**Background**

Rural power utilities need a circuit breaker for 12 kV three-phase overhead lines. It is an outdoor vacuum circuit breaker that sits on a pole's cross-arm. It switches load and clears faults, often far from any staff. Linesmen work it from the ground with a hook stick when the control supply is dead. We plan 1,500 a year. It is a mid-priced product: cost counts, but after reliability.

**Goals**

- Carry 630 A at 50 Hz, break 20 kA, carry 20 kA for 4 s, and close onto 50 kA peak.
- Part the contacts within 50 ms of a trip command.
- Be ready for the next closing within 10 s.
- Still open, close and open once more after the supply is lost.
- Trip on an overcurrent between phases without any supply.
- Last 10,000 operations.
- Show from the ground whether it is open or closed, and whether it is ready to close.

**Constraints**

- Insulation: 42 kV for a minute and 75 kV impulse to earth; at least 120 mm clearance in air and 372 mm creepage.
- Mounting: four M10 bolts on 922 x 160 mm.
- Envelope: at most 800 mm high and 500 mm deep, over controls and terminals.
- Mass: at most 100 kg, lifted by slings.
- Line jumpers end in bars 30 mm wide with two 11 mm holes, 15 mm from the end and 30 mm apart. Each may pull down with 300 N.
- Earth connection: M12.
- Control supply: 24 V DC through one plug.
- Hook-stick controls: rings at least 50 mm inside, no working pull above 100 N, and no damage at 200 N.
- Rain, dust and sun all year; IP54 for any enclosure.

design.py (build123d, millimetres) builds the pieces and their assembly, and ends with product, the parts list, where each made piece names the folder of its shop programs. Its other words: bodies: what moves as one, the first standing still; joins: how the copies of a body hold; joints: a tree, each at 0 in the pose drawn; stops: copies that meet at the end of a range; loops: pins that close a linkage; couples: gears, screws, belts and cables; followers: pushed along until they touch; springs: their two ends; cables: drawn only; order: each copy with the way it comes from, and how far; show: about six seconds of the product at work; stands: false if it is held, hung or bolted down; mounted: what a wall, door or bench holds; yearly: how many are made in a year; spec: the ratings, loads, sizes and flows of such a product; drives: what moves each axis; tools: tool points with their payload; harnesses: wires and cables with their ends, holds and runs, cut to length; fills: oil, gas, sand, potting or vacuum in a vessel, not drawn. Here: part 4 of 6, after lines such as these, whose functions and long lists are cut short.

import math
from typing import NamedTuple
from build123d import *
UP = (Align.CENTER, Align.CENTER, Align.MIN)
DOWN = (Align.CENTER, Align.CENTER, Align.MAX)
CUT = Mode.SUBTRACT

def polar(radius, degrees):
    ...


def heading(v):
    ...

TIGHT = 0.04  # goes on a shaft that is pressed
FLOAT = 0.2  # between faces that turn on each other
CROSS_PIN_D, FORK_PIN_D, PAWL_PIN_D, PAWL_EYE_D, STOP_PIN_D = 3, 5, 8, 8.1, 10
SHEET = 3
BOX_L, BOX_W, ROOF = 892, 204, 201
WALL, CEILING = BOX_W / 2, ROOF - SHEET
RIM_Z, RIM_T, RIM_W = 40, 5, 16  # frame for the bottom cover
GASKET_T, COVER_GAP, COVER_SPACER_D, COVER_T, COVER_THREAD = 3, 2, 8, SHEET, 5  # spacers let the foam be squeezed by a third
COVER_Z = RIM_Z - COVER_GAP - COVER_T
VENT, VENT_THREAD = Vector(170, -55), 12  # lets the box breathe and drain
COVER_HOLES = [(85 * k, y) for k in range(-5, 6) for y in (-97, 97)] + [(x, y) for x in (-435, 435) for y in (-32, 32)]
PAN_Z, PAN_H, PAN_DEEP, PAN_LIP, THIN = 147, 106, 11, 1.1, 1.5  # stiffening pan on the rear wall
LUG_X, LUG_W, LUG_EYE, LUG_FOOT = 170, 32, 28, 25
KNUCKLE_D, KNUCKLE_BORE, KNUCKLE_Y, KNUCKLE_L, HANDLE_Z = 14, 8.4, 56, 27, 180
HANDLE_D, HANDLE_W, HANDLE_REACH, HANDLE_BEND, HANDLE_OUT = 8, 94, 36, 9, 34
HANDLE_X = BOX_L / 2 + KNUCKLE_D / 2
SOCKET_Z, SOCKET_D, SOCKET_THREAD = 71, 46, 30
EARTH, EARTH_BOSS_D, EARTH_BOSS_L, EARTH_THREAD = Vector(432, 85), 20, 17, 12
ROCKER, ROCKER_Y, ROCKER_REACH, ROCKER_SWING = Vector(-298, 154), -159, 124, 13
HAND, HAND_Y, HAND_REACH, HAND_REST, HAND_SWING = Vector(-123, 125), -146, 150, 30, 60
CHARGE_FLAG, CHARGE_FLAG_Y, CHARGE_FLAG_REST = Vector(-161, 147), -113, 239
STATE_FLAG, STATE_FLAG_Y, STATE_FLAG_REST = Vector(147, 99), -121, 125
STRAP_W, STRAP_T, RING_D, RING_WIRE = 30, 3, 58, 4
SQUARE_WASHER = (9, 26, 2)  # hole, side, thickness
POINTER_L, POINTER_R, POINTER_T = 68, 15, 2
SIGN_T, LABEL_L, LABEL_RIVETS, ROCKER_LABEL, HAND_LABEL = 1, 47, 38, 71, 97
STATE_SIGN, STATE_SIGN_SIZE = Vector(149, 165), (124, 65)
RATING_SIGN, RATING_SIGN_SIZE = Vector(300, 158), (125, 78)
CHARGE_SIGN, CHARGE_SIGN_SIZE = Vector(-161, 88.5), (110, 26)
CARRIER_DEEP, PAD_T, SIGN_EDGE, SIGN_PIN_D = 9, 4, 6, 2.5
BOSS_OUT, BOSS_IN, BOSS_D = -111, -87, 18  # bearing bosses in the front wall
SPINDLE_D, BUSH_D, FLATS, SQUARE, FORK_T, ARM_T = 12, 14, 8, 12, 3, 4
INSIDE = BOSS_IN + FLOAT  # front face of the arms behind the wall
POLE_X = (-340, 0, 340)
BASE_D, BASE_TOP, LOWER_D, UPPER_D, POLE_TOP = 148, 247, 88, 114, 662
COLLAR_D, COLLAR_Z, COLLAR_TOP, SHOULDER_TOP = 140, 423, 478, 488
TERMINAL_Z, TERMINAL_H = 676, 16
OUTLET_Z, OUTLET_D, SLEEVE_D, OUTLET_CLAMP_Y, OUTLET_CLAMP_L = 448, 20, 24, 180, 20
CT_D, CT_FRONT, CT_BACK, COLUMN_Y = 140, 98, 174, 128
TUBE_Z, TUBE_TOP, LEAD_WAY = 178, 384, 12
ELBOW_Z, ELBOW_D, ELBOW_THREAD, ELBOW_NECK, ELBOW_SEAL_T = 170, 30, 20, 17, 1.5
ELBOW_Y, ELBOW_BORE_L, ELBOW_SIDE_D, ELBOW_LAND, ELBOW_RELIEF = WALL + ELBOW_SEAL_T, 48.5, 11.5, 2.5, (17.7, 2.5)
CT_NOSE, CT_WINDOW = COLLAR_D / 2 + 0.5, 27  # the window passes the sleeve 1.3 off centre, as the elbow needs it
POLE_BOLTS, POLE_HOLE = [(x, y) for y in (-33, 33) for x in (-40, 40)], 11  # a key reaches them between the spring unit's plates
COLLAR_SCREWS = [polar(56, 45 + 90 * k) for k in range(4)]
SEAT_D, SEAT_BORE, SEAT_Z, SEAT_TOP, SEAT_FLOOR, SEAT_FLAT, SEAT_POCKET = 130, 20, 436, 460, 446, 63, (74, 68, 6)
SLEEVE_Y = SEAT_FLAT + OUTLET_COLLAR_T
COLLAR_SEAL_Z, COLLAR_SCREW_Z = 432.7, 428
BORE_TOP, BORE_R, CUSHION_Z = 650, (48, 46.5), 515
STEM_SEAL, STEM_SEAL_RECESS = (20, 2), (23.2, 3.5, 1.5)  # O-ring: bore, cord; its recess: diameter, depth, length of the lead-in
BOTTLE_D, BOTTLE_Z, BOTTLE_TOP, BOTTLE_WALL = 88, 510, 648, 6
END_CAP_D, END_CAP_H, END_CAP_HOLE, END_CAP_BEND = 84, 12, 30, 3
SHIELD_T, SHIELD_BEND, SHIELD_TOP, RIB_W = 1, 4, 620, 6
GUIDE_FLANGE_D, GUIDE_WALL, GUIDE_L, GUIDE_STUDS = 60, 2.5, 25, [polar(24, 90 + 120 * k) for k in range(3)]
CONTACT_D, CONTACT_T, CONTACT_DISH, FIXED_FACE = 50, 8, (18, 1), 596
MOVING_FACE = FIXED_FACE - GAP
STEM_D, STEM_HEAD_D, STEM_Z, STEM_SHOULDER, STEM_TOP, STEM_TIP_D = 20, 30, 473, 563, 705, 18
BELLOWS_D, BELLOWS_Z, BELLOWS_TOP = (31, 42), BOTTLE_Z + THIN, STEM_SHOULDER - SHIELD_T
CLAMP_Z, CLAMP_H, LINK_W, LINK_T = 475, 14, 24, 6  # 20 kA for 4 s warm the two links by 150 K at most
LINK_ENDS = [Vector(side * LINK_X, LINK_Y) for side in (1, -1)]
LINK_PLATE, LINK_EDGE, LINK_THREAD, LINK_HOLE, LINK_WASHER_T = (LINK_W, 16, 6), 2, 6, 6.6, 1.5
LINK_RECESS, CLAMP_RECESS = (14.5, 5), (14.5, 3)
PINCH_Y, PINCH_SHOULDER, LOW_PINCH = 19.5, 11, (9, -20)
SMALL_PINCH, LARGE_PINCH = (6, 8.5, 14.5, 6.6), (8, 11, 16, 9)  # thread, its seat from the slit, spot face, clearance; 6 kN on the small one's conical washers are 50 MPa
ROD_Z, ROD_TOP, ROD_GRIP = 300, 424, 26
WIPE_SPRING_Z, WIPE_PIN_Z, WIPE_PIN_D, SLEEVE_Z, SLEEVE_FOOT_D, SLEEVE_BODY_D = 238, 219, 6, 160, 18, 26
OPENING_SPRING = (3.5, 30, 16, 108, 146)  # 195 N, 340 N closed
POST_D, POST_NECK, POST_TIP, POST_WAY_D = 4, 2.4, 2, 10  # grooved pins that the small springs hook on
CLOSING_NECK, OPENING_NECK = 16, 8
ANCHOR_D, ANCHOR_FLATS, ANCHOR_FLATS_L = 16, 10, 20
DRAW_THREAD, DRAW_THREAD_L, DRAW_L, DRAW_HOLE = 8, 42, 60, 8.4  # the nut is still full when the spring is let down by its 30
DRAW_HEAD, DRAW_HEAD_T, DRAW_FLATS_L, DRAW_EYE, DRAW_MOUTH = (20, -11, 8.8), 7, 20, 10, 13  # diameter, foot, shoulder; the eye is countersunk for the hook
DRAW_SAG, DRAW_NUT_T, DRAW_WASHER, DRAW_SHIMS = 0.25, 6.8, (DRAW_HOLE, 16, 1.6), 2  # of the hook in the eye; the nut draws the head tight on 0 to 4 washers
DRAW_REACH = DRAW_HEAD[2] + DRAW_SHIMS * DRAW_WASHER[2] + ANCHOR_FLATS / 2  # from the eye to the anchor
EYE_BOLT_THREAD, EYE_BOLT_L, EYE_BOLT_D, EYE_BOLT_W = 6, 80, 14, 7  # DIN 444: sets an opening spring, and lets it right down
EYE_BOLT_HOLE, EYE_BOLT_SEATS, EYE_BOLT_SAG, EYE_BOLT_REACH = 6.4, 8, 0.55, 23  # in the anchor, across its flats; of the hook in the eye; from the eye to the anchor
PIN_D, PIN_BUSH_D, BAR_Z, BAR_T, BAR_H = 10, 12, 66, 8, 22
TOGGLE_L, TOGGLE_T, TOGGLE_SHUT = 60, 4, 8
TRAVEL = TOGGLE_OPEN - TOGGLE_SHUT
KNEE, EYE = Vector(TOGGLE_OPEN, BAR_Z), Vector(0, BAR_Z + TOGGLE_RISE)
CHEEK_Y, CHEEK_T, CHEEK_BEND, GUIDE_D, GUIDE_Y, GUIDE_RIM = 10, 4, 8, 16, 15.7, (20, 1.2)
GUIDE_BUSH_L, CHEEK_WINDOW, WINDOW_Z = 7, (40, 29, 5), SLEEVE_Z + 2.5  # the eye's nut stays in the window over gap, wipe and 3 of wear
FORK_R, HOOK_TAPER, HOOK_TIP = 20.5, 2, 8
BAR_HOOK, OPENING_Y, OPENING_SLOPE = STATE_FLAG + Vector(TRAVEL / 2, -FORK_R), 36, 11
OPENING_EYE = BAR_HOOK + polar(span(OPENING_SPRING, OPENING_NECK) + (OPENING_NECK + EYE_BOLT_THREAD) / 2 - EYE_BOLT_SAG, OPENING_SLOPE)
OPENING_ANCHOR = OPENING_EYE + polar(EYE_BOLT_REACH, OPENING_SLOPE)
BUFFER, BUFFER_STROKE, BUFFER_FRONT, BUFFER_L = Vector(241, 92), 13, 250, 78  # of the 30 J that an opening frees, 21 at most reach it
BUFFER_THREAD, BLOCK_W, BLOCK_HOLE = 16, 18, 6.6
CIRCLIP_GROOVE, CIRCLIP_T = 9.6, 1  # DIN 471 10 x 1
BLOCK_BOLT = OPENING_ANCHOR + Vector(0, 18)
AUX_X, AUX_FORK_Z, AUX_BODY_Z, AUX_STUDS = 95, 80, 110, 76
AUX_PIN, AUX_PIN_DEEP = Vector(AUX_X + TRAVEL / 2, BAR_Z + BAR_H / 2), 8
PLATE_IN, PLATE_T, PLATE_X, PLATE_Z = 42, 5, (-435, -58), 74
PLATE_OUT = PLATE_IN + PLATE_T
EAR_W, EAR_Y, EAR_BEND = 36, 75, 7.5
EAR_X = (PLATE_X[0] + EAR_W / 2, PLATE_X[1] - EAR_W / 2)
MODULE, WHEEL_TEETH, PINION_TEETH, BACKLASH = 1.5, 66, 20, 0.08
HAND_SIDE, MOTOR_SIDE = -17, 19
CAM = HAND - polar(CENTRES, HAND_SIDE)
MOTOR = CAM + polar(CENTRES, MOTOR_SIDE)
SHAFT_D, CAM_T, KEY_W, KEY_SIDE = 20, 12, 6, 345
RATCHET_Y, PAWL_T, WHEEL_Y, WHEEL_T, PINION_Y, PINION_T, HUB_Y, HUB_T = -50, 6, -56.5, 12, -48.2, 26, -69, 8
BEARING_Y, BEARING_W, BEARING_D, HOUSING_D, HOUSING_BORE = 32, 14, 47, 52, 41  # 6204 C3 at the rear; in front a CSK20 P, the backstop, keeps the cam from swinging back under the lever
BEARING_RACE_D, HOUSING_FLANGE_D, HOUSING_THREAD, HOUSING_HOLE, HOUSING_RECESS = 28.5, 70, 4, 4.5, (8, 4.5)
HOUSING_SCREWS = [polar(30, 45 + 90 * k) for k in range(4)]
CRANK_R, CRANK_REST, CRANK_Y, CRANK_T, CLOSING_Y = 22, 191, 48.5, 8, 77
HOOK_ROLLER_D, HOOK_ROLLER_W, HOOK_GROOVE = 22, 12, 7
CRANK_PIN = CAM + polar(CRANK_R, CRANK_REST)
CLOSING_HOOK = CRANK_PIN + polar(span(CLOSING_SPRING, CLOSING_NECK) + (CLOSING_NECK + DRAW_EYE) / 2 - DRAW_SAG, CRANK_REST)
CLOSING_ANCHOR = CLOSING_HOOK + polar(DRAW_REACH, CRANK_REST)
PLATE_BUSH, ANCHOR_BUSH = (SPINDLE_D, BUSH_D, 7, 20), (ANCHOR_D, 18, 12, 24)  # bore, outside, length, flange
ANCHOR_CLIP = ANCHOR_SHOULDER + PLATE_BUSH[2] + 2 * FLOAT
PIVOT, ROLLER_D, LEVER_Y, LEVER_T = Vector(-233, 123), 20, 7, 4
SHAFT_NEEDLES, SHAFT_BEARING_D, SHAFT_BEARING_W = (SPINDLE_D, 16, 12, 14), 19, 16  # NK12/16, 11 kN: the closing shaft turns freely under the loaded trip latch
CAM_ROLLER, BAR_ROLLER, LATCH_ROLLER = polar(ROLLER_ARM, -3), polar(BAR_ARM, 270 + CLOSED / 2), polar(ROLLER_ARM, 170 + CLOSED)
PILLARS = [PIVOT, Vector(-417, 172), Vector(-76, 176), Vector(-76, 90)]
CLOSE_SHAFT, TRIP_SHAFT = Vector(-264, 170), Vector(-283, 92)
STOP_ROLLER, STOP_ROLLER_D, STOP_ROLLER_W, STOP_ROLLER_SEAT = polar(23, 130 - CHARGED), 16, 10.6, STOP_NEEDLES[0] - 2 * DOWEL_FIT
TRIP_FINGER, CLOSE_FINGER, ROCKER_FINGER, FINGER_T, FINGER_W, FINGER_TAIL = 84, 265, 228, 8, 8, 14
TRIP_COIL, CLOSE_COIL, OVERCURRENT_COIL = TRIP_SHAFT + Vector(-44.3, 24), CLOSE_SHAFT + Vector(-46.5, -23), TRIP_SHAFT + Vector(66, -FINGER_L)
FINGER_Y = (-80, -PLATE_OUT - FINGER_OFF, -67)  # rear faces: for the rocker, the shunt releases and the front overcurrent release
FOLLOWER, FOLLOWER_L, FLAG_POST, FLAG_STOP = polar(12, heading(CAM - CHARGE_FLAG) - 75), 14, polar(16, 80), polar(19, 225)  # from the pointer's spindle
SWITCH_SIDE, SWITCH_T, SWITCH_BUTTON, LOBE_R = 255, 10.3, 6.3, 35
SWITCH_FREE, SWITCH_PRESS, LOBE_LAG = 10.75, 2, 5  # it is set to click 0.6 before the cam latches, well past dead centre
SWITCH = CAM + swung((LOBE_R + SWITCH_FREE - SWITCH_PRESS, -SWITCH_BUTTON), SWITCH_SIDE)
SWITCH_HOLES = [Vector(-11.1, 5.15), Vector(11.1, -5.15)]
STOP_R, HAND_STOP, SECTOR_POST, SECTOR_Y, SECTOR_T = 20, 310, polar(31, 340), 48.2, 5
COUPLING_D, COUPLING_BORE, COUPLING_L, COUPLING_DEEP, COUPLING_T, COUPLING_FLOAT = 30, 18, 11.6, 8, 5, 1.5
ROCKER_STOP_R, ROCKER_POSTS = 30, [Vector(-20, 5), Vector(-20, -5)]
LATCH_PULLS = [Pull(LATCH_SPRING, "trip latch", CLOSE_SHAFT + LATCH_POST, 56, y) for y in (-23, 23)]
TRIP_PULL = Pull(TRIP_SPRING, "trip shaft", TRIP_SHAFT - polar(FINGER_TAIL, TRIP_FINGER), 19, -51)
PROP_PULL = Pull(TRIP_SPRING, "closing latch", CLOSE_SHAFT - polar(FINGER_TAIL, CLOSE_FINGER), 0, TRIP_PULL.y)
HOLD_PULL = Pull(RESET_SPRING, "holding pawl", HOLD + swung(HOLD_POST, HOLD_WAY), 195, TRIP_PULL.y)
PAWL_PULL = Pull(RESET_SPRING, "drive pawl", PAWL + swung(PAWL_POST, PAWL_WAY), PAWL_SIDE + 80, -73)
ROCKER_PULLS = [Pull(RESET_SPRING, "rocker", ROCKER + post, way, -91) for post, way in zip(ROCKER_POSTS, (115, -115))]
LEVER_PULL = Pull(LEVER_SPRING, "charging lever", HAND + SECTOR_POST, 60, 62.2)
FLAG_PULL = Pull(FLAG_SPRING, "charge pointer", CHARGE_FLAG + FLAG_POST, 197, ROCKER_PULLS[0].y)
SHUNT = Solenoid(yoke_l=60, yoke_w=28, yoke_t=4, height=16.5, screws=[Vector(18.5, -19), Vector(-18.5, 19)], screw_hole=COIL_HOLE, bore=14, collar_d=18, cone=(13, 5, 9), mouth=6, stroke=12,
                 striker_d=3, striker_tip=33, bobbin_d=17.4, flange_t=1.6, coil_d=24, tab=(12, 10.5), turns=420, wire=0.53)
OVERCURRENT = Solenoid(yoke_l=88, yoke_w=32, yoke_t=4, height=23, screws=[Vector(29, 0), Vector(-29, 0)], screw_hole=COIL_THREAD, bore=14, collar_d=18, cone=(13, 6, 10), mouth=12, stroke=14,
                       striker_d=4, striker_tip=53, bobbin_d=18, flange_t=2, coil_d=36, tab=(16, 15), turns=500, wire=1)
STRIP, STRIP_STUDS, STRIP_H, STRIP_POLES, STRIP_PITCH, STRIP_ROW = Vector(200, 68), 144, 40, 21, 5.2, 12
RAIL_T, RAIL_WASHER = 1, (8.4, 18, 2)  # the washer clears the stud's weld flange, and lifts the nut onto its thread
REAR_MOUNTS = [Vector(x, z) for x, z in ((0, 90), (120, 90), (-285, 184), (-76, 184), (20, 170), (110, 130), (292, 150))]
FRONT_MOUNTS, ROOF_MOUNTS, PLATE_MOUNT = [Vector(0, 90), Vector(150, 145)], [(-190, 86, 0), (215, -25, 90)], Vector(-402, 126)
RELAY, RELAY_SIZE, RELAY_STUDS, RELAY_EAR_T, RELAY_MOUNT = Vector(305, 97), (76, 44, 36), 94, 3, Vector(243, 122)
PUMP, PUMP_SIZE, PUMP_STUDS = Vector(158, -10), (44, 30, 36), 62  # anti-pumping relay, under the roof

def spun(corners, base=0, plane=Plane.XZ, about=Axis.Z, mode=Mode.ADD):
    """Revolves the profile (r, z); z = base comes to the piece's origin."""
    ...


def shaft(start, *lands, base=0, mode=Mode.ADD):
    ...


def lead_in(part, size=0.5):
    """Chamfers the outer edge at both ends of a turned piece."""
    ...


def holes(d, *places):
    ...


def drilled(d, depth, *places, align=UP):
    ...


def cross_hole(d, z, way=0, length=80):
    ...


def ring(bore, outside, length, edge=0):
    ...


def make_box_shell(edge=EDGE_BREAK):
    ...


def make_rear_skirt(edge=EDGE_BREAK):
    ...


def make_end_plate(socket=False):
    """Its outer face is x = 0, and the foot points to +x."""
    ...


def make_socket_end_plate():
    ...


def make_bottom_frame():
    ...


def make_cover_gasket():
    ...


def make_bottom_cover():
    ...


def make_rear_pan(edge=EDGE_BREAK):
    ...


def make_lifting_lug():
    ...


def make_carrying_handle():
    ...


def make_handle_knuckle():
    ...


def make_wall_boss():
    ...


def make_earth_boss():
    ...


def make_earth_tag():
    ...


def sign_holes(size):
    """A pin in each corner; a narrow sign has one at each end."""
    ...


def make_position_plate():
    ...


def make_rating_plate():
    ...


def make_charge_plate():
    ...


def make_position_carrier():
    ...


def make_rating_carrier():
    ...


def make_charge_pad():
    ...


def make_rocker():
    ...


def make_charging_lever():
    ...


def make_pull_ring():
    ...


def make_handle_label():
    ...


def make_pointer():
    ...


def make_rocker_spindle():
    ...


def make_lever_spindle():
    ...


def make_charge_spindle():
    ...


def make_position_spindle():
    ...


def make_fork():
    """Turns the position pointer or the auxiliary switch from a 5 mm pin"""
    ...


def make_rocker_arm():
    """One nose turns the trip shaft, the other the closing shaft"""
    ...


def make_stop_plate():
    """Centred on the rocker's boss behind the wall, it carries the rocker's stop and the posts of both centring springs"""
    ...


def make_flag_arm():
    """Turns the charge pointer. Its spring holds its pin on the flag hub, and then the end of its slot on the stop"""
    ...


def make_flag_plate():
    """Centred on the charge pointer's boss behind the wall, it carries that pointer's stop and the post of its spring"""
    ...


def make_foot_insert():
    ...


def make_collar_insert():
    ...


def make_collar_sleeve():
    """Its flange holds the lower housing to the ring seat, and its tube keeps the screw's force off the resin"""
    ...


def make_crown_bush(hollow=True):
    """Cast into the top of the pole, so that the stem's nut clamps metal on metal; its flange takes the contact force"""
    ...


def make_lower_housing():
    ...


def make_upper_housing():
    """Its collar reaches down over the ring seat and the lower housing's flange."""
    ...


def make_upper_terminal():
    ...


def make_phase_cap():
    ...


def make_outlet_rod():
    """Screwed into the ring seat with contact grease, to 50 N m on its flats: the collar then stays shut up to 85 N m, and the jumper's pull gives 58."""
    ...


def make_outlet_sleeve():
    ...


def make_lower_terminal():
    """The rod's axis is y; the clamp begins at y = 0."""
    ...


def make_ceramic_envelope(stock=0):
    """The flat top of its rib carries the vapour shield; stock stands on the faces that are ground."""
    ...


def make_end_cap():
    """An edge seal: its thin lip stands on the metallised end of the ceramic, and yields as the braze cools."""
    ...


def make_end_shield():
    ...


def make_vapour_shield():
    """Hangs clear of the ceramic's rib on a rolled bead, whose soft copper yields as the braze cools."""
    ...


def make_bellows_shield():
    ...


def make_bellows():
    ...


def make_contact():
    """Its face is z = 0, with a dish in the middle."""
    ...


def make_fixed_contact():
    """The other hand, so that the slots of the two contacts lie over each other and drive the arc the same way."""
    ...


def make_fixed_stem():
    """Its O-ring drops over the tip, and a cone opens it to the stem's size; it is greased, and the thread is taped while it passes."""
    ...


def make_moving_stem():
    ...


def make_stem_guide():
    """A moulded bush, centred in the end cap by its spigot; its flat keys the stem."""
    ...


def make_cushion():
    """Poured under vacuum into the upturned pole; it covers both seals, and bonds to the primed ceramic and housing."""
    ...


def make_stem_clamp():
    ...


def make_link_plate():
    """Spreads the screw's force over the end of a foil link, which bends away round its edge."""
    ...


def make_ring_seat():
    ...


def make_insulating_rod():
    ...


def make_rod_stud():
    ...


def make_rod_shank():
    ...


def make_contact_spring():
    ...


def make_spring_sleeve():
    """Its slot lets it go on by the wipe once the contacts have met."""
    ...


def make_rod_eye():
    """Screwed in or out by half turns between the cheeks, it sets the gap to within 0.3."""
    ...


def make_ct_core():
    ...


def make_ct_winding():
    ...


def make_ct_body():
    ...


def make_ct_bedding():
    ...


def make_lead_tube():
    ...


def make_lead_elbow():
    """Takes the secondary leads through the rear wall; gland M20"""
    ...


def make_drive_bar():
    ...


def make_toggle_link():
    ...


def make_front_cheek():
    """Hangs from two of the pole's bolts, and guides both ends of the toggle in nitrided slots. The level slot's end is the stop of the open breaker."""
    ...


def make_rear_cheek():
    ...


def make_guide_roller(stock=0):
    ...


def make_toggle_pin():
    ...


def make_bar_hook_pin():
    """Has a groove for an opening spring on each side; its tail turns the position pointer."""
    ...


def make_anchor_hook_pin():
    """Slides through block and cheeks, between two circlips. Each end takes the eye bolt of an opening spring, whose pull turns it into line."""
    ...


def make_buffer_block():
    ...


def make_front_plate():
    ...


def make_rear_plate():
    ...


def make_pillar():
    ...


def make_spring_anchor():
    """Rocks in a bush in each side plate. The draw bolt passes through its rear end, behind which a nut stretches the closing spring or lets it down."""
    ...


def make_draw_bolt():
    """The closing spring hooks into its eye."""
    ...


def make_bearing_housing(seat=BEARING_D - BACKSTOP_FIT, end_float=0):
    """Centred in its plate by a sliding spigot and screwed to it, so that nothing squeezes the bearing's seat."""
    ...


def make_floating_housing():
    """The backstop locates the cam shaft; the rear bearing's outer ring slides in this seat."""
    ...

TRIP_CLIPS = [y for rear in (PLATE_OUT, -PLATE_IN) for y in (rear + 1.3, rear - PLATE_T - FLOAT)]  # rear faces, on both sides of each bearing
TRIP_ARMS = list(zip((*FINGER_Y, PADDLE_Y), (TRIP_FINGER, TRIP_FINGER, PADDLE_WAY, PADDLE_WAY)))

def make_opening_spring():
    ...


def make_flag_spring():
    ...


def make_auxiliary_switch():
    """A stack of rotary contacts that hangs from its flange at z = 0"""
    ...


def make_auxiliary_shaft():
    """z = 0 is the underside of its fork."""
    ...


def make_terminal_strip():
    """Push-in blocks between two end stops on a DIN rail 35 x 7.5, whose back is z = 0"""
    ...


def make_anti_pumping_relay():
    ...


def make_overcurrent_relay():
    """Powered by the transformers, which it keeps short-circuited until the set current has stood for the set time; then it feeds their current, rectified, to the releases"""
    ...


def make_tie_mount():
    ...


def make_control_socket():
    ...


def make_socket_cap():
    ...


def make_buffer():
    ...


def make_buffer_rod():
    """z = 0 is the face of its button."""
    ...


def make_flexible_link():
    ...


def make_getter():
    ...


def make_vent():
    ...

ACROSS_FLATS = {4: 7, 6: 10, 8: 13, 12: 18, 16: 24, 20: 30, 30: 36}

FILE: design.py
def hexagon(d, height):
    r = ACROSS_FLATS[d] / 2
    with BuildPart() as part:
        with BuildSketch():
            RegularPolygon(r, 6, major_radius=False)
        extrude(amount=height)
        spun([(0, 0), (1.2 * r, 0), (1.2 * r, height - 0.14 * r), (0.96 * r, height), (0, height)], mode=Mode.INTERSECT)
    return part.part


def make_hex_bolt(d, length):
    with BuildPart() as part:
        add(hexagon(d, {4: 2.8, 6: 4, 8: 5.3, 12: 7.5}[d]))
        Cylinder(d / 2, length, align=DOWN)
    return part.part


def make_eye_bolt():
    """The middle of its eye is the origin."""
    with BuildPart() as part:
        Cylinder(EYE_BOLT_D / 2, EYE_BOLT_W, rotation=(90, 0, 0))
        Cylinder(EYE_BOLT_THREAD / 2, EYE_BOLT_L, align=UP)
        cross_hole(EYE_BOLT_THREAD, 0, 90)
    return part.part


def make_nut(d, height):
    with BuildPart() as part:
        add(hexagon(d, height))
        drilled(d, height, (0, 0))
    return part.part


def make_flange_nut(d, flange):
    with BuildPart() as part:
        add(hexagon(d, d))
        Cylinder(flange / 2, 1.2, align=UP)
        drilled(d, d, (0, 0))
    return part.part


def make_lock_nut():
    with BuildPart() as part:
        add(hexagon(6, 5.2))
        spun([(0, 5), (4.7, 5), (4.7, 7, 0.7), (0, 7)])
        drilled(6, 7, (0, 0))
    return part.part


def make_dome_nut():
    with BuildPart() as part:
        add(hexagon(8, 6.4))
        spun([(0, 6), (6.15, 6), (6.15, 16, 6), (0, 16)])
        drilled(8, 9.6, (0, 0))
    return part.part


def make_screw(d, length, head_d, head_h, crown, key):
    """Cap, button or pan head, by the radius of its crown."""
    with BuildPart() as part:
        spun([(0, -length), (d / 2, -length), (d / 2, 0), (head_d / 2, 0), (head_d / 2, head_h, crown), (0, head_h)])
        with BuildSketch(Plane.XY.offset(head_h)):
            RegularPolygon(key / 2, 6, major_radius=False)
        extrude(amount=-0.55 * head_h, mode=CUT)
    return part.part


def make_square_washer():
    hole, side, thickness = SQUARE_WASHER
    with BuildPart() as part:
        with BuildSketch():
            RectangleRounded(side, side, 1)
            holes(hole, (0, 0))
        extrude(amount=thickness)
    return part.part


def make_rivet():
    grip = STRAP_T + SIGN_T
    with BuildPart() as part:
        spun([(0, 1.8), (2.6, 1.8, 1.7), (2.6, 0), (1.5, 0), (1.5, -grip), (2.6, -grip), (2.6, -grip - 1.8, 1.7), (0, -grip - 1.8)])
    return part.part


def make_drive_pin():
    with BuildPart() as part:
        spun([(0, -5), (1.25, -5), (1.25, 0), (2.3, 0), (2.3, 1.6, 1.5), (0, 1.6)])
    return part.part


def make_dowel(d, length):
    with BuildPart() as part:
        Cylinder(d / 2, length, align=UP)
        lead_in(part, 0.1 * d)
    return part.part


def make_spring_pin(length, d=CROSS_PIN_D):
    """Lies along y about its middle."""
    with BuildPart() as part:
        Cylinder(d / 2, length, rotation=(90, 0, 0))
        Cylinder(0.3 * d, length, rotation=(90, 0, 0), mode=CUT)
    return part.part


def make_post(length):
    """z = 0 is the middle of its neck, and its foot points to -z."""
    with BuildPart() as part:
        shaft(POST_TIP - length, (POST_D, -0.8), (POST_NECK, 0.8), (POST_D, POST_TIP))
    return part.part


def make_weld_stud(d, length):
    with BuildPart() as part:
        shaft(0, (d + 1, 1), (d, length))
    return part.part


def make_clip(groove):
    outside, thickness = {2.3: (6, 0.6), 7: (14, 0.9), 8: (16, 1), 9: (18.5, 1.1)}[groove]
    with BuildPart() as part:
        with BuildSketch():
            Circle(outside / 2)
            holes(groove, (0, 0))
            Rectangle(outside, 0.85 * groove, align=(Align.MIN, Align.CENTER), mode=CUT)
        extrude(amount=thickness)
    return part.part


def make_circlip():
    r, lugs = CIRCLIP_GROOVE / 2, [(side * 2.7, -6) for side in (-1, 1)]
    with BuildPart() as part:
        with BuildSketch():
            with Locations((0, 0.4)):
                Circle(r + 1.4)
            with Locations(*lugs):
                RectangleRounded(3, 3.6, 0.5)
            holes(CIRCLIP_GROOVE, (0, 0))
            holes(1.5, *lugs)
            Rectangle(2.4, 2 * r, align=(Align.CENTER, Align.MAX), mode=CUT)
        extrude(amount=CIRCLIP_T)
    return part.part


def make_o_ring(bore, cord):
    with BuildPart() as part:
        Torus((bore + cord) / 2, cord / 2)
    return part.part


def make_flanged_bush(bore, outside, length, flange):
    with BuildPart() as part:
        shaft(-1, (flange, 0), (outside, length - 1))
        drilled(bore, length, (0, 0, -1))
    return part.part


def make_needle_ring():
    bore, race, length, _ = SHAFT_NEEDLES
    with BuildPart() as part:
        Cylinder(SHAFT_BEARING_D / 2, SHAFT_BEARING_W)
        lead_in(part, 0.3)
        Cylinder(race / 2, length + FLOAT, mode=CUT)
        Cylinder(bore / 2 + 0.5, SHAFT_BEARING_W, mode=CUT)
    return part.part

def make_needles(bore, race, length, count):
    middle, r = (bore + race) / 4, (race - bore) / 4
    with BuildPart() as part:
        with BuildSketch():
            Circle(middle + r / 2)
            Circle(middle - r / 2, mode=CUT)
            with PolarLocations(middle, count):
                Circle(r - 0.005)
        extrude(amount=length / 2, both=True)
    return part.part


def make_key(y, length, height, deep):
    """Lies on the +x side of the cam shaft, whose axis is z."""
    with BuildPart() as part:
        with Locations((SHAFT_D / 2 - deep + height / 2, 0, -y)):
            Box(height, KEY_W, length)
        chamfer(part.edges().filter_by(Axis.Z), 0.4)
    return part.part


def make_backstop_inner_ring():
    with BuildPart() as part:
        add(ring(SHAFT_D, BEARING_RACE_D, BEARING_W))
        Box(SHAFT_D / 2 + 1.6, KEY_W, BEARING_W, align=(Align.MIN, Align.CENTER, Align.MIN), mode=CUT)  # keyway DIN 6885-3
    return part.part


# ---- Places

def front(place, y, angle=0):
    """At (x, z) in the plane y, with the piece's z toward the front."""
    x, z = tuple(place)[:2]
    return Pos(x, y, z) * Rot(90, 0, 0) * Rot(0, 0, angle)


def back(place, y, angle=0):
    """The same, with the piece's z toward the rear."""
    return front(place, y, angle) * OVER


def hooked(spring, pin, way, y, neck=POST_NECK):
    """A tension spring that runs from its pin along way."""
    return front(pin, y, way) * Pos(-neck / 2 - spring[0], 0) * Rot(0, 90, 0) * Rot(0, 0, 90)


def on_posts(pull):
    return hooked(pull.spring, pull.post, pull.way, pull.y)


def on_poles(*places, poles=POLE_X):
    return [Pos(x, 0, 0) * place for x in poles for place in places]


def level(z):
    return Pos(0, 0, z)


def meshed(side):
    """How a pinion on that side of the wheel is turned."""
    return side + 180 + 180 / PINION_TEETH + side * WHEEL_TEETH / PINION_TEETH


OVER, TO_RIGHT, TO_LEFT, HALF_TURN = Rot(180, 0, 0), Rot(0, 90, 0), Rot(0, -90, 0), Rot(0, 0, 180)
BOSSES = [ROCKER, HAND, CHARGE_FLAG, STATE_FLAG]
FINGERS = [(TRIP_SHAFT, *arm) for arm in TRIP_ARMS[:3]] + [(CLOSE_SHAFT, FINGER_Y[0], ROCKER_FINGER), (CLOSE_SHAFT, FINGER_Y[1], CLOSE_FINGER)]
PADDLE = (TRIP_SHAFT, *TRIP_ARMS[3])
AUX = Vector(AUX_X, FORK_R)
AUX_WAY = heading(Vector(TRAVEL / 2, -FORK_R))
SWITCH_TIP = CAM + polar(LOBE_R - SWITCH_PRESS, SWITCH_SIDE)
TIE_MOUNTS = [*[front(p, WALL - SHEET) for p in REAR_MOUNTS], *[back(p, SHEET - WALL) for p in FRONT_MOUNTS],
              *[Pos(x, y, CEILING) * Rot(0, 0, way) * OVER for x, y, way in ROOF_MOUNTS], front(PLATE_MOUNT, -PLATE_OUT, 90), back(OVERCURRENT_COIL, -PLATE_IN), front(OVERCURRENT_COIL, PLATE_IN),
              front(RELAY_MOUNT, WALL - SHEET)]
shunts, overcurrents = [front(p, -PLATE_OUT) for p in (CLOSE_COIL, TRIP_COIL)], [front(OVERCURRENT_COIL, -PLATE_OUT, 180), back(OVERCURRENT_COIL, PLATE_OUT, 180)]
shunt_axes, overcurrent_axes = [[yoke * level(size.height) * Plane.YZ.location for yoke in yokes] for yokes, size in ((shunts, SHUNT), (overcurrents, OVERCURRENT))]
motor, switch, socket = front(MOTOR, -PLATE_IN, MOTOR_SIDE), front(SWITCH, PLATE_OUT + SWITCH_T, SWITCH_SIDE + 90), Pos(-BOX_L / 2, 0, SOCKET_Z) * TO_LEFT
relay, pump = front(RELAY, WALL - SHEET), Pos(PUMP) * level(CEILING) * OVER

if __name__ == "__main__":
    rocker, lever = front(ROCKER, ROCKER_Y), front(HAND, HAND_Y, HAND_REST)
    pointers = [front(CHARGE_FLAG, CHARGE_FLAG_Y, CHARGE_FLAG_REST), front(STATE_FLAG, STATE_FLAG_Y, STATE_FLAG_REST)]
    labels = [rocker * Pos(-ROCKER_LABEL, 0, STRAP_T), rocker * Pos(ROCKER_LABEL, 0, STRAP_T), lever * Pos(HAND_LABEL, 0, STRAP_T)]
    rings = [rocker * Pos(-ROCKER_REACH, 0, STRAP_T / 2), rocker * Pos(ROCKER_REACH, 0, STRAP_T / 2), lever * Pos(HAND_REACH, 0, STRAP_T / 2)]
    signs = [(front(STATE_SIGN, -WALL - CARRIER_DEEP), STATE_SIGN_SIZE), (front(RATING_SIGN, -WALL - CARRIER_DEEP), RATING_SIGN_SIZE), (front(CHARGE_SIGN, -WALL - PAD_T), CHARGE_SIGN_SIZE)]
    both_ways, outer = (Location(), HALF_TURN), POLE_X[::2]
    transformers = on_poles(Pos(0, COLUMN_Y, OUTLET_Z), poles=outer)
    guide_studs = on_poles(*[Pos(p) * level(BOTTLE_Z) * OVER for p in GUIDE_STUDS])
    pinches, pinch_nuts = [on_poles(*[Pos(0, PINCH_Y, z) * side * level(SMALL_PINCH[1]) for z in (CLAMP_Z + CLAMP_H / 2, TERMINAL_Z + TERMINAL_H / 2)]) for side in (TO_RIGHT, TO_LEFT)]
    terminal_bolts = on_poles(Pos(0, OUTLET_CLAMP_Y, OUTLET_Z) * Pos(-LARGE_PINCH[1], *LOW_PINCH) * TO_LEFT)
    link_ends = [Pos(end) for end in LINK_ENDS]
    link_seats = [on_poles(*[end * place for end in link_ends]) for place in (level(CLAMP_Z + CLAMP_H - CLAMP_RECESS[1]), level(SEAT_Z + LINK_RECESS[1]) * OVER)]
    ears = [Pos(x, y, CEILING) * OVER for y in (-EAR_Y, EAR_Y) for x in EAR_X]
    small_studs = [(Pos(AUX.X, AUX.Y + s * AUX_STUDS / 2, CEILING) * OVER, 3) for s in (-1, 1)] + [(Pos(STRIP.X + s * STRIP_STUDS / 2, STRIP.Y, CEILING) * OVER, RAIL_T + RAIL_WASHER[2]) for s in (-1, 1)]
    small_studs += [(case * Pos(s * studs / 2, 0), RELAY_EAR_T) for case, studs in ((relay, RELAY_STUDS), (pump, PUMP_STUDS)) for s in (-1, 1)]
    shunt_seats = [yoke * Pos(p) * level(SHUNT.yoke_t) for yoke in shunts for p in SHUNT.screws]
    overcurrent_seats = [yoke * Pos(p) * level(-PLATE_T) * OVER for yoke in overcurrents for p in OVERCURRENT.screws]
    knees = [p + Vector(x, 0) for p in (KNEE, EYE) for x in POLE_X]
    toggles = on_poles(*[front(KNEE, y, heading(EYE - KNEE)) for y in (-BAR_T / 2 - FLOAT, BAR_T / 2 + FLOAT + TOGGLE_T)])
    toggle_pins = [back(p, -GUIDE_Y, 90) for p in knees[:3]] + [front(p, GUIDE_Y, 90) for p in knees[3:]]  # those of the rod eyes come out to the rear
    guides = [place for p in knees for place in (back(p, -GUIDE_Y), front(p, GUIDE_Y))]
    draw_bolt = front(CLOSING_HOOK, CLOSING_Y, CRANK_REST) * TO_RIGHT * Rot(0, 0, 90)
    draw_washers = [draw_bolt * level(DRAW_HEAD[2] + k * DRAW_WASHER[2]) for k in range(DRAW_SHIMS)] + [draw_bolt * level(DRAW_REACH + ANCHOR_FLATS / 2)]
    draw_seat = draw_washers[-1] * level(DRAW_WASHER[2])
    eye_bolts = [front(OPENING_EYE, y, OPENING_SLOPE) * TO_RIGHT for y in (-OPENING_Y, OPENING_Y)]
    shaft_bearings = [front(CLOSE_SHAFT, side * (PLATE_IN + PLATE_T / 2)) for side in (-1, 1)]
    rollers = [PIVOT + p for p in (CAM_ROLLER, LATCH_ROLLER, BAR_ROLLER)]
    bearings, trip_bearings = [[front(p, -y), back(p, y)] for p, y in ((CAM, BEARING_Y), (TRIP_SHAFT, PLATE_IN))]
    pillar_ends = [back(p, PLATE_OUT) for p in PILLARS] + [front(p, -PLATE_OUT) for p in PILLARS]
    pinions = [front(MOTOR, PINION_Y, meshed(MOTOR_SIDE)), front(HAND, PINION_Y, meshed(HAND_SIDE))]
    on_plate, (near, far) = (TRIP_PULL, PROP_PULL, HOLD_PULL), LATCH_PULLS
    short_posts = [front(FLAG_PULL.post, FLAG_PULL.y), back(FLAG_PULL.anchor, FLAG_PULL.y), back(HOLD_PULL.post, HOLD_PULL.y), *[front(pull.post, pull.y) for pull in ROCKER_PULLS],
                   *[front(pull.anchor, pull.y) for pull in (*on_plate, PAWL_PULL)], *[back(pull.anchor, pull.y) for pull in ROCKER_PULLS]]
    long_posts = [back(far.post, far.y), front(PAWL_PULL.post, PAWL_PULL.y), front(far.anchor, far.y), back(LEVER_PULL.anchor, LEVER_PULL.y),
                  front(near.post, near.y), back(near.anchor, near.y)]
    shaft_clips = [*[front(TRIP_SHAFT, y, 90) for y in TRIP_CLIPS], front(MOTOR, PINION_Y - PINION_T - FLOAT, 270), front(CLOSING_ANCHOR, -ANCHOR_CLIP, 90)]
    collar_seats = on_poles(*[Pos(p.X, p.Y, COLLAR_SCREW_Z) * OVER for p in COLLAR_SCREWS])
    switch_seats = [switch * Pos(p) * OVER for p in SWITCH_HOLES]
    keyway, stop_roller = front(CAM, 0, KEY_SIDE), front(CAM + STOP_ROLLER, -CAM_T / 2 - FLOAT)
    arm_clips = [*[front(p, INSIDE + ARM_T + 0.9, 90) for p in (ROCKER, CHARGE_FLAG)], front(STATE_FLAG, INSIDE + FORK_T + 0.9, 90), front(HAND, SECTOR_Y + SECTOR_T + 0.9, 180),
                 Pos(AUX.X, AUX.Y, AUX_FORK_Z - 0.9) * Rot(0, 0, -90), front(HAND, INSIDE + COUPLING_T + 0.9, 90)]

    def at(places, piece):
        return [place * piece for place in places]

    assembly = Compound(children=[
        Location() * make_box_shell(),  # Box shell-1
        Location() * make_rear_skirt(),  # Rear skirt-1
        Pos(BOX_L / 2, 0, 0) * make_end_plate(),  # End plate-1
        Pos(-BOX_L / 2, 0, 0) * HALF_TURN * make_socket_end_plate(),  # Socket end plate-1
        level(RIM_Z) * make_bottom_frame(),  # Bottom frame-1
        level(RIM_Z - (COVER_GAP + GASKET_T) / 2) * make_cover_gasket(),  # Cover gasket-1
        *at([Pos(x, y, RIM_Z - COVER_GAP) for x, y in COVER_HOLES], ring(5.3, COVER_SPACER_D, COVER_GAP)),  # Cover spacer
        level(COVER_Z) * make_bottom_cover(),  # Bottom cover-1
        *at([Pos(x, y, COVER_Z) * OVER for x, y in COVER_HOLES], make_screw(5, 12, 8.5, 5, 0.5, 4)),  # Cover screw
        Pos(VENT) * level(COVER_Z) * OVER * make_vent(),  # Vent-1
        Pos(VENT) * level(COVER_Z + COVER_T) * make_nut(VENT_THREAD, 5),  # Vent nut-1
        back((0, PAN_Z), WALL) * make_rear_pan(),  # Rear pan-1
        *at([way * Pos(x, -WALL, ROOF) for way in both_ways for x in (-LUG_X, LUG_X)], make_lifting_lug()),  # Lifting lug
        *at([way * front((-HANDLE_X, HANDLE_Z), 0, 270 - HANDLE_OUT) for way in both_ways], make_carrying_handle()),  # Carrying handle
        *at([side((x, HANDLE_Z), y) for x in (-HANDLE_X, HANDLE_X) for side, y in ((front, -KNUCKLE_Y), (back, KNUCKLE_Y))], make_handle_knuckle()),  # Handle knuckle
        socket * make_control_socket(),  # Control socket-1
        socket * level(3) * make_socket_cap(),  # Socket cap-1
        socket * level(-SHEET) * OVER * make_nut(SOCKET_THREAD, 5),  # Socket nut-1
        front(EARTH, -WALL) * make_earth_boss(),  # Earth boss-1
        front(EARTH, -WALL - EARTH_BOSS_L) * make_earth_tag(),  # Earth tag-1
        front(EARTH, -WALL - EARTH_BOSS_L - SIGN_T, 30) * make_hex_bolt(12, 16),  # Earth bolt-1
        front(STATE_SIGN, -WALL) * make_position_carrier(),  # Position carrier-1
        front(RATING_SIGN, -WALL) * make_rating_carrier(),  # Rating carrier-1
        front(CHARGE_SIGN, -WALL) * make_charge_pad(),  # Charge pad-1
        signs[0][0] * make_position_plate(),  # Position plate-1
        signs[1][0] * make_rating_plate(),  # Rating plate-1
        signs[2][0] * make_charge_plate(),  # Charge plate-1
        *at([place * Pos(p.X, p.Y, SIGN_T) for place, size in signs for p in sign_holes(size)], make_drive_pin()),  # Drive pin
        *at([front(p, BOSS_IN) for p in BOSSES], make_wall_boss()),  # Wall boss
        *at([front(p, BOSS_IN - 1) for p in BOSSES], ring(SPINDLE_D, 14, 20)),  # Wall bush
        *at([front(p, BOSS_OUT + 1.5) for p in BOSSES], make_o_ring(12, 2)),  # Spindle seal
        front(ROCKER, INSIDE) * make_rocker_spindle(),  # Rocker spindle-1
        front(HAND, INSIDE, HAND_REST) * make_lever_spindle(),  # Lever spindle-1
        front(CHARGE_FLAG, INSIDE, CHARGE_FLAG_REST) * make_charge_spindle(),  # Charge spindle-1
        front(STATE_FLAG, INSIDE, STATE_FLAG_REST) * make_position_spindle(),  # Position spindle-1
        rocker * make_rocker(),  # Rocker-1
        lever * make_charging_lever(),  # Charging lever-1
        *at(rings, make_pull_ring()),  # Pull ring
        *at(labels, make_handle_label()),  # Handle label
        *at([place * Pos(s * LABEL_RIVETS / 2, 0, SIGN_T) for place in labels for s in (-1, 1)], make_rivet()),  # Label rivet
        rocker * level(STRAP_T) * make_square_washer(),  # Rocker washer-1
        lever * level(STRAP_T) * ring(8.4, 16, 1.6),  # Handle washer-1
        *at([rocker * level(STRAP_T + SQUARE_WASHER[2]), lever * level(STRAP_T + 1.6)], make_dome_nut()),  # Dome nut
        *at(pointers, make_pointer()),  # Pointer
        *at([place * level(POINTER_T) for place in pointers], ring(5.3, 15, 1.2)),  # Pointer washer
        *at([place * level(POINTER_T + 1.2) for place in pointers], make_screw(5, 8, 9.5, 2.75, 2.4, 3)),  # Pointer screw
        front(ROCKER, INSIDE + ARM_T) * make_rocker_arm(),  # Rocker arm-1
        front(ROCKER, SHEET - WALL + ARM_T) * make_stop_plate(),  # Stop plate-1
        back(ROCKER + Vector(0, ROCKER_STOP_R), SHEET - WALL) * make_dowel(STOP_PIN_D, 18),  # Rocker stop-1
        front(CHARGE_FLAG, INSIDE + ARM_T) * make_flag_arm(),  # Flag arm-1
        back(CHARGE_FLAG + FOLLOWER, INSIDE) * make_dowel(FORK_PIN_D, FOLLOWER_L),  # Follower pin-1
        front(CHARGE_FLAG, SHEET - WALL + ARM_T) * make_flag_plate(),  # Flag plate-1
        back(CHARGE_FLAG + FLAG_STOP, SHEET - WALL) * make_dowel(FORK_PIN_D, 16),  # Flag stop-1
        on_posts(FLAG_PULL) * make_flag_spring(),  # Flag spring-1
        front(STATE_FLAG, INSIDE + FORK_T, heading(BAR_HOOK - STATE_FLAG)) * make_fork(),  # Fork-1
        Pos(AUX.X, AUX.Y, AUX_FORK_Z) * Rot(0, 0, AUX_WAY) * make_fork(),  # Fork-2
        *at(arm_clips, make_clip(7)),  # Arm clip

        *at(on_poles(level(ROOF)), make_lower_housing()),  # Lower housing
        *at(on_poles(*[Pos(x, y, ROOF) for x, y in POLE_BOLTS]), make_foot_insert()),  # Foot insert
        *at(on_poles(level(ROOF + 1)), make_o_ring(135, 2.5)),  # Foot seal
        *at(on_poles(*[Pos(x, y, CEILING - CHEEK_T) * OVER for x, y in POLE_BOLTS]), ring(10.5, 23, 2.5)),  # Pole washer
        *at(on_poles(*[Pos(x, y, CEILING - CHEEK_T - 2.5) * OVER for x, y in POLE_BOLTS]), make_screw(10, 25, 16, 10, 1, 8)),  # Pole bolt
        *at(on_poles(level(COLLAR_Z)), make_upper_housing()),  # Upper housing
        *at(on_poles(*[Pos(p.X, p.Y, SEAT_TOP) for p in COLLAR_SCREWS]), make_collar_insert()),  # Collar insert
        *at(on_poles(level(BORE_TOP)), make_crown_bush()),  # Crown bush
        *at(on_poles(*[Pos(p.X, p.Y, COLLAR_SCREW_Z) for p in COLLAR_SCREWS]), make_collar_sleeve()),  # Collar sleeve
        *at(on_poles(level(COLLAR_SEAL_Z)), make_o_ring(126.5, 2.5)),  # Collar seal
        *at(collar_seats, ring(6.2, 9.9, 1)),  # Collar washer
        *at([seat * level(1) for seat in collar_seats], make_screw(6, 45, 10.5, 3.3, 2.8, 4)),  # Collar screw
        *at(on_poles(level(BOTTLE_Z + END_CAP_H)), make_ceramic_envelope()),  # Ceramic envelope
        *at(on_poles(level(BOTTLE_Z), level(BOTTLE_TOP) * OVER), make_end_cap()),  # End cap
        *at(on_poles(level(SHIELD_TOP)), make_vapour_shield()),  # Vapour shield
        *at(on_poles(level(BOTTLE_Z + THIN) * OVER, level(BOTTLE_TOP - THIN)), make_end_shield()),  # End shield
        *at(on_poles(level(STEM_SHOULDER)), make_bellows_shield()),  # Bellows shield
        *at(on_poles(level(BELLOWS_Z)), make_bellows()),  # Bellows
        *at(on_poles(level(MOVING_FACE) * OVER), make_contact()),  # Contact
        *at(on_poles(level(FIXED_FACE)), make_fixed_contact()),  # Fixed contact
        *at(on_poles(level(FIXED_FACE + CONTACT_T)), make_fixed_stem()),  # Fixed stem
        *at(on_poles(level(STEM_Z)), make_moving_stem()),  # Moving stem
        *at(on_poles(Pos(24.5, 0, BOTTLE_TOP - THIN - SHIELD_T)), make_getter()),  # Getter
        *at(on_poles(level(BOTTLE_Z)), make_stem_guide()),  # Stem guide
        *at(guide_studs, make_weld_stud(4, 8)),  # Guide stud
        *at([stud * level(GUIDE_WALL) for stud in guide_studs], ring(4.3, 9, 0.8)),  # Guide washer
        *at([stud * level(GUIDE_WALL + 0.8) for stud in guide_studs], ring(4.1, 7.6, 0.9)),  # Guide lock washer
        *at([stud * level(GUIDE_WALL + 0.8 + 0.9) for stud in guide_studs], make_nut(4, 3.2)),  # Guide nut
        *at(on_poles(level(CUSHION_Z)), make_cushion()),  # Cushion
        *at(on_poles(level(POLE_TOP - STEM_SEAL_RECESS[1] + STEM_SEAL[1] / 2)), make_o_ring(*STEM_SEAL)),  # Stem seal
        *at(on_poles(level(POLE_TOP)), ring(21, 37, 3)),  # Stem washer
        *at(on_poles(level(POLE_TOP + 3)), make_nut(20, 10)),  # Stem nut
        *at(on_poles(level(TERMINAL_Z)), make_upper_terminal()),  # Upper terminal
        *at(pinches + pinch_nuts, ring(6.4, 14, LINK_WASHER_T)),  # Pinch washer
        *at([place * level(LINK_WASHER_T) for place in pinches], make_screw(6, 30, 10, 6, 0.6, 5)),  # Pinch screw
        *at([place * level(LINK_WASHER_T) for place in pinch_nuts], make_nut(6, 5.2)),  # Pinch nut
        Pos(POLE_X[0], 0, POLE_TOP) * make_phase_cap(),  # Yellow cap-1
        Pos(POLE_X[1], 0, POLE_TOP) * make_phase_cap(),  # Green cap-1
        Pos(POLE_X[2], 0, POLE_TOP) * make_phase_cap(),  # Red cap-1
        *at(on_poles(level(CLAMP_Z)), make_stem_clamp()),  # Stem clamp
        *at(on_poles(*[Pos(end.X, 0, SEAT_FLOOR) for end in LINK_ENDS]), make_flexible_link()),  # Flexible link
        *at(on_poles(*[end * place for end in link_ends for place in (level(SEAT_FLOOR + LINK_T), level(CLAMP_Z - LINK_T) * OVER)]), make_link_plate()),  # Link plate
        *at(link_seats[0] + link_seats[1], ring(6.4, 14, LINK_WASHER_T)),  # Link washer
        *at([seat * level(LINK_WASHER_T) for seat in link_seats[0]], make_screw(6, 25, 10.5, 3.3, 2.8, 4)),  # Upper link screw
        *at([seat * level(LINK_WASHER_T) for seat in link_seats[1]], make_screw(6, 20, 10.5, 3.3, 2.8, 4)),  # Lower link screw
        *at(on_poles(level(SEAT_Z)), make_ring_seat()),  # Ring seat
        *at(on_poles(back((0, OUTLET_Z), SEAT_FLAT)), make_outlet_rod()),  # Outlet rod
        *at(on_poles(back((0, OUTLET_Z), SLEEVE_Y)), make_outlet_sleeve()),  # Outlet sleeve
        *at(on_poles(Pos(0, OUTLET_CLAMP_Y, OUTLET_Z)), make_lower_terminal()),  # Lower terminal
        *at(terminal_bolts, ring(8.1, 14.8, 2)),  # Terminal washer
        *at([place * level(2) for place in terminal_bolts], make_hex_bolt(8, 25)),  # Terminal bolt
        *at(on_poles(level(ROD_Z)), make_insulating_rod()),  # Insulating rod
        *at(on_poles(level(ROD_TOP)), make_rod_stud()),  # Rod stud
        *at(on_poles(level(ROD_Z)), make_rod_shank()),  # Rod shank
        *at(on_poles(level(WIPE_SPRING_Z)), make_contact_spring()),  # Contact spring
        *at(on_poles(level(SLEEVE_Z)), make_spring_sleeve()),  # Spring sleeve
        *at(on_poles(Pos(-12, 0, WIPE_PIN_Z) * TO_RIGHT), make_dowel(6, 24)),  # Wipe pin
        *at(on_poles(level(EYE.Y)), make_rod_eye()),  # Rod eye
        *at(on_poles(level(SLEEVE_Z) * OVER), make_nut(12, 6)),  # Eye nut
        *at(transformers, make_ct_body()),  # CT body
        *at(transformers, make_ct_core()),  # CT core
        *at(transformers, make_ct_winding()),  # CT winding
        *at(on_poles(back((0, OUTLET_Z), CT_NOSE), poles=outer), make_ct_bedding()),  # CT bedding
        *at(on_poles(Pos(0, COLUMN_Y, TUBE_Z), poles=outer), make_lead_tube()),  # Lead tube
        *at(on_poles(back((0, ELBOW_Z), ELBOW_Y), poles=outer), make_lead_elbow()),  # Lead elbow
        *at(on_poles(back((0, ELBOW_Z), WALL), poles=outer), ring(23.4, 28, ELBOW_SEAL_T)),  # Elbow seal ring
        *at(on_poles(back((0, ELBOW_Z), WALL - 0.2), poles=outer), ring(20.7, 23.4, ELBOW_SEAL_T + 0.4)),  # Elbow seal lip
        *at(on_poles(front((0, ELBOW_Z), WALL - SHEET), poles=outer), make_nut(20, 10)),  # Elbow nut

        front((0, 0), BAR_T / 2) * make_drive_bar(),  # Drive bar-1
        *at(toggles, make_toggle_link()),  # Toggle link
        *at([link * Pos(x, 0) for link in toggles for x in (0, TOGGLE_L)], ring(PIN_D, PIN_BUSH_D + TIGHT, TOGGLE_T)),  # Toggle bush
        *at(on_poles(front((0, 0), -CHEEK_Y)), make_front_cheek()),  # Front cheek
        *at(on_poles(front((0, 0), CHEEK_Y)), make_rear_cheek()),  # Rear cheek
        *at(guides, make_guide_roller()),  # Guide roller
        *at(guides, ring(PIN_D, PIN_BUSH_D + TIGHT, GUIDE_BUSH_L)),  # Guide bush
        *at(toggle_pins, make_toggle_pin()),  # Toggle pin
        *at([pin * level(2 * GUIDE_Y) for pin in toggle_pins] + [back(p, LEVER_Y + LEVER_T, 90) for p in rollers] + [back(CRANK_PIN, CLOSING_Y + HOOK_ROLLER_W / 2 + FLOAT, 90)], make_clip(8)),  # Pin clip
        front(BAR_HOOK, 0) * make_bar_hook_pin(),  # Bar hook pin-1
        front(OPENING_ANCHOR, 0, OPENING_SLOPE) * make_anchor_hook_pin(),  # Anchor hook pin-1

        *at([side(OPENING_ANCHOR, 0) * level(CHEEK_Y + CHEEK_T + FLOAT) for side in (front, back)], make_circlip()),  # Hook pin circlip
        *at([hooked(OPENING_SPRING, BAR_HOOK, OPENING_SLOPE, y, OPENING_NECK) for y in (-OPENING_Y, OPENING_Y)], make_opening_spring()),  # Opening spring
        *at(eye_bolts, make_eye_bolt()),  # Eye bolt
        *at([bolt * level(EYE_BOLT_REACH + EYE_BOLT_SEATS / 2) for bolt in eye_bolts], make_nut(EYE_BOLT_THREAD, 5.2)),  # Tension nut
        *at([bolt * level(EYE_BOLT_REACH - EYE_BOLT_SEATS / 2) * OVER for bolt in eye_bolts], make_nut(EYE_BOLT_THREAD, 3.2)),  # Tension lock nut
        front(OPENING_ANCHOR, 0) * make_buffer_block(),  # Buffer block-1
        front(BLOCK_BOLT, -CHEEK_Y - CHEEK_T) * make_hex_bolt(6, 40),  # Block bolt-1
        back(BLOCK_BOLT, CHEEK_Y + CHEEK_T) * make_lock_nut(),  # Block nut-1
        Pos(BUFFER_FRONT, 0, BUFFER.Y) * TO_LEFT * make_buffer(),  # Buffer-1
        Pos(BUFFER.X, 0, BUFFER.Y) * TO_LEFT * make_buffer_rod(),  # Buffer rod-1
        Pos(OPENING_ANCHOR.X - BLOCK_W / 2, 0, BUFFER.Y) * TO_LEFT * Rot(0, 0, 90) * make_nut(BUFFER_THREAD, 8),  # Buffer nut-1
        Pos(AUX_PIN.X, 0, AUX_PIN.Y - AUX_PIN_DEEP) * make_dowel(FORK_PIN_D, 16),  # Fork pin-1
        Pos(AUX.X, AUX.Y, CEILING) * make_auxiliary_switch(),  # Auxiliary switch-1
        Pos(AUX.X, AUX.Y, AUX_FORK_Z) * Rot(0, 0, AUX_WAY) * make_auxiliary_shaft(),  # Auxiliary shaft-1
        Pos(STRIP.X, STRIP.Y, CEILING) * make_terminal_strip(),  # Terminal strip-1
        relay * make_overcurrent_relay(),  # Overcurrent relay-1
        pump * make_anti_pumping_relay(),  # Anti pumping relay-1
        *at([place * level(RAIL_T) for place, _ in small_studs[2:4]], ring(*RAIL_WASHER)),  # Rail washer
        *at([place for place, _ in small_studs], make_weld_stud(6, 12)),  # Small stud
        *at([place * level(grip) for place, grip in small_studs], make_flange_nut(6, 14.2)),  # Small stud nut
        *at(TIE_MOUNTS, make_tie_mount()),  # Tie mount

        *at(ears, make_weld_stud(8, 16)),  # Unit stud
        *at([place * level(PLATE_T) for place in ears], make_flange_nut(8, 17.9)),  # Unit nut
        front((0, 0), -PLATE_IN) * make_front_plate(),  # Front plate-1
        front((0, 0), PLATE_IN) * make_rear_plate(),  # Rear plate-1
        *at([front(p, 0) for p in PILLARS], make_pillar()),  # Pillar
        front(CLOSING_ANCHOR, 0, CRANK_REST) * make_spring_anchor(),  # Spring anchor-1
        front(CLOSING_ANCHOR, PLATE_OUT) * make_flanged_bush(*ANCHOR_BUSH),  # Anchor bush-1
        draw_bolt * make_draw_bolt(),  # Draw bolt-1
        *at(draw_washers, ring(*DRAW_WASHER)),  # Draw washer
        draw_seat * make_nut(DRAW_THREAD, DRAW_NUT_T),  # Draw nut-1
        draw_seat * level(DRAW_NUT_T) * make_nut(DRAW_THREAD, 4),  # Draw lock nut-1
        *at(pillar_ends, ring(6.4, 18, 1.6)),  # Pillar washer
        *at([place * level(1.6) for place in pillar_ends], make_screw(6, 12, 10.5, 3.3, 2.8, 4)),  # Pillar screw
        bearings[0] * make_bearing_housing(),  # Bearing housing-1
        bearings[1] * make_floating_housing(),  # Floating housing-1
        *at([housing * Pos(p) * level(HOUSING_RECESS[1]) * OVER for housing in bearings for p in HOUSING_SCREWS], make_screw(HOUSING_THREAD, 10, 7, 4, 0.4, 3)),  # Housing screw
        bearings[0] * ring(BEARING_RACE_D + 0.5, BEARING_D, BEARING_W),  # Backstop outer ring-1
        front(CAM, -BEARING_Y, KEY_SIDE) * make_backstop_inner_ring(),  # Backstop inner ring-1
        bearings[1] * ring(BEARING_RACE_D + 0.5, BEARING_D, BEARING_W),  # Bearing outer ring-1
        bearings[1] * ring(SHAFT_D, BEARING_RACE_D, BEARING_W),  # Bearing inner ring-1
        *at([back(HAND, -PLATE_OUT), back(HAND, PLATE_IN), front(CLOSING_ANCHOR, -PLATE_IN)], make_flanged_bush(*PLATE_BUSH)),  # Plate bush
        *at(shaft_bearings, make_needle_ring()),  # Shaft bearing ring
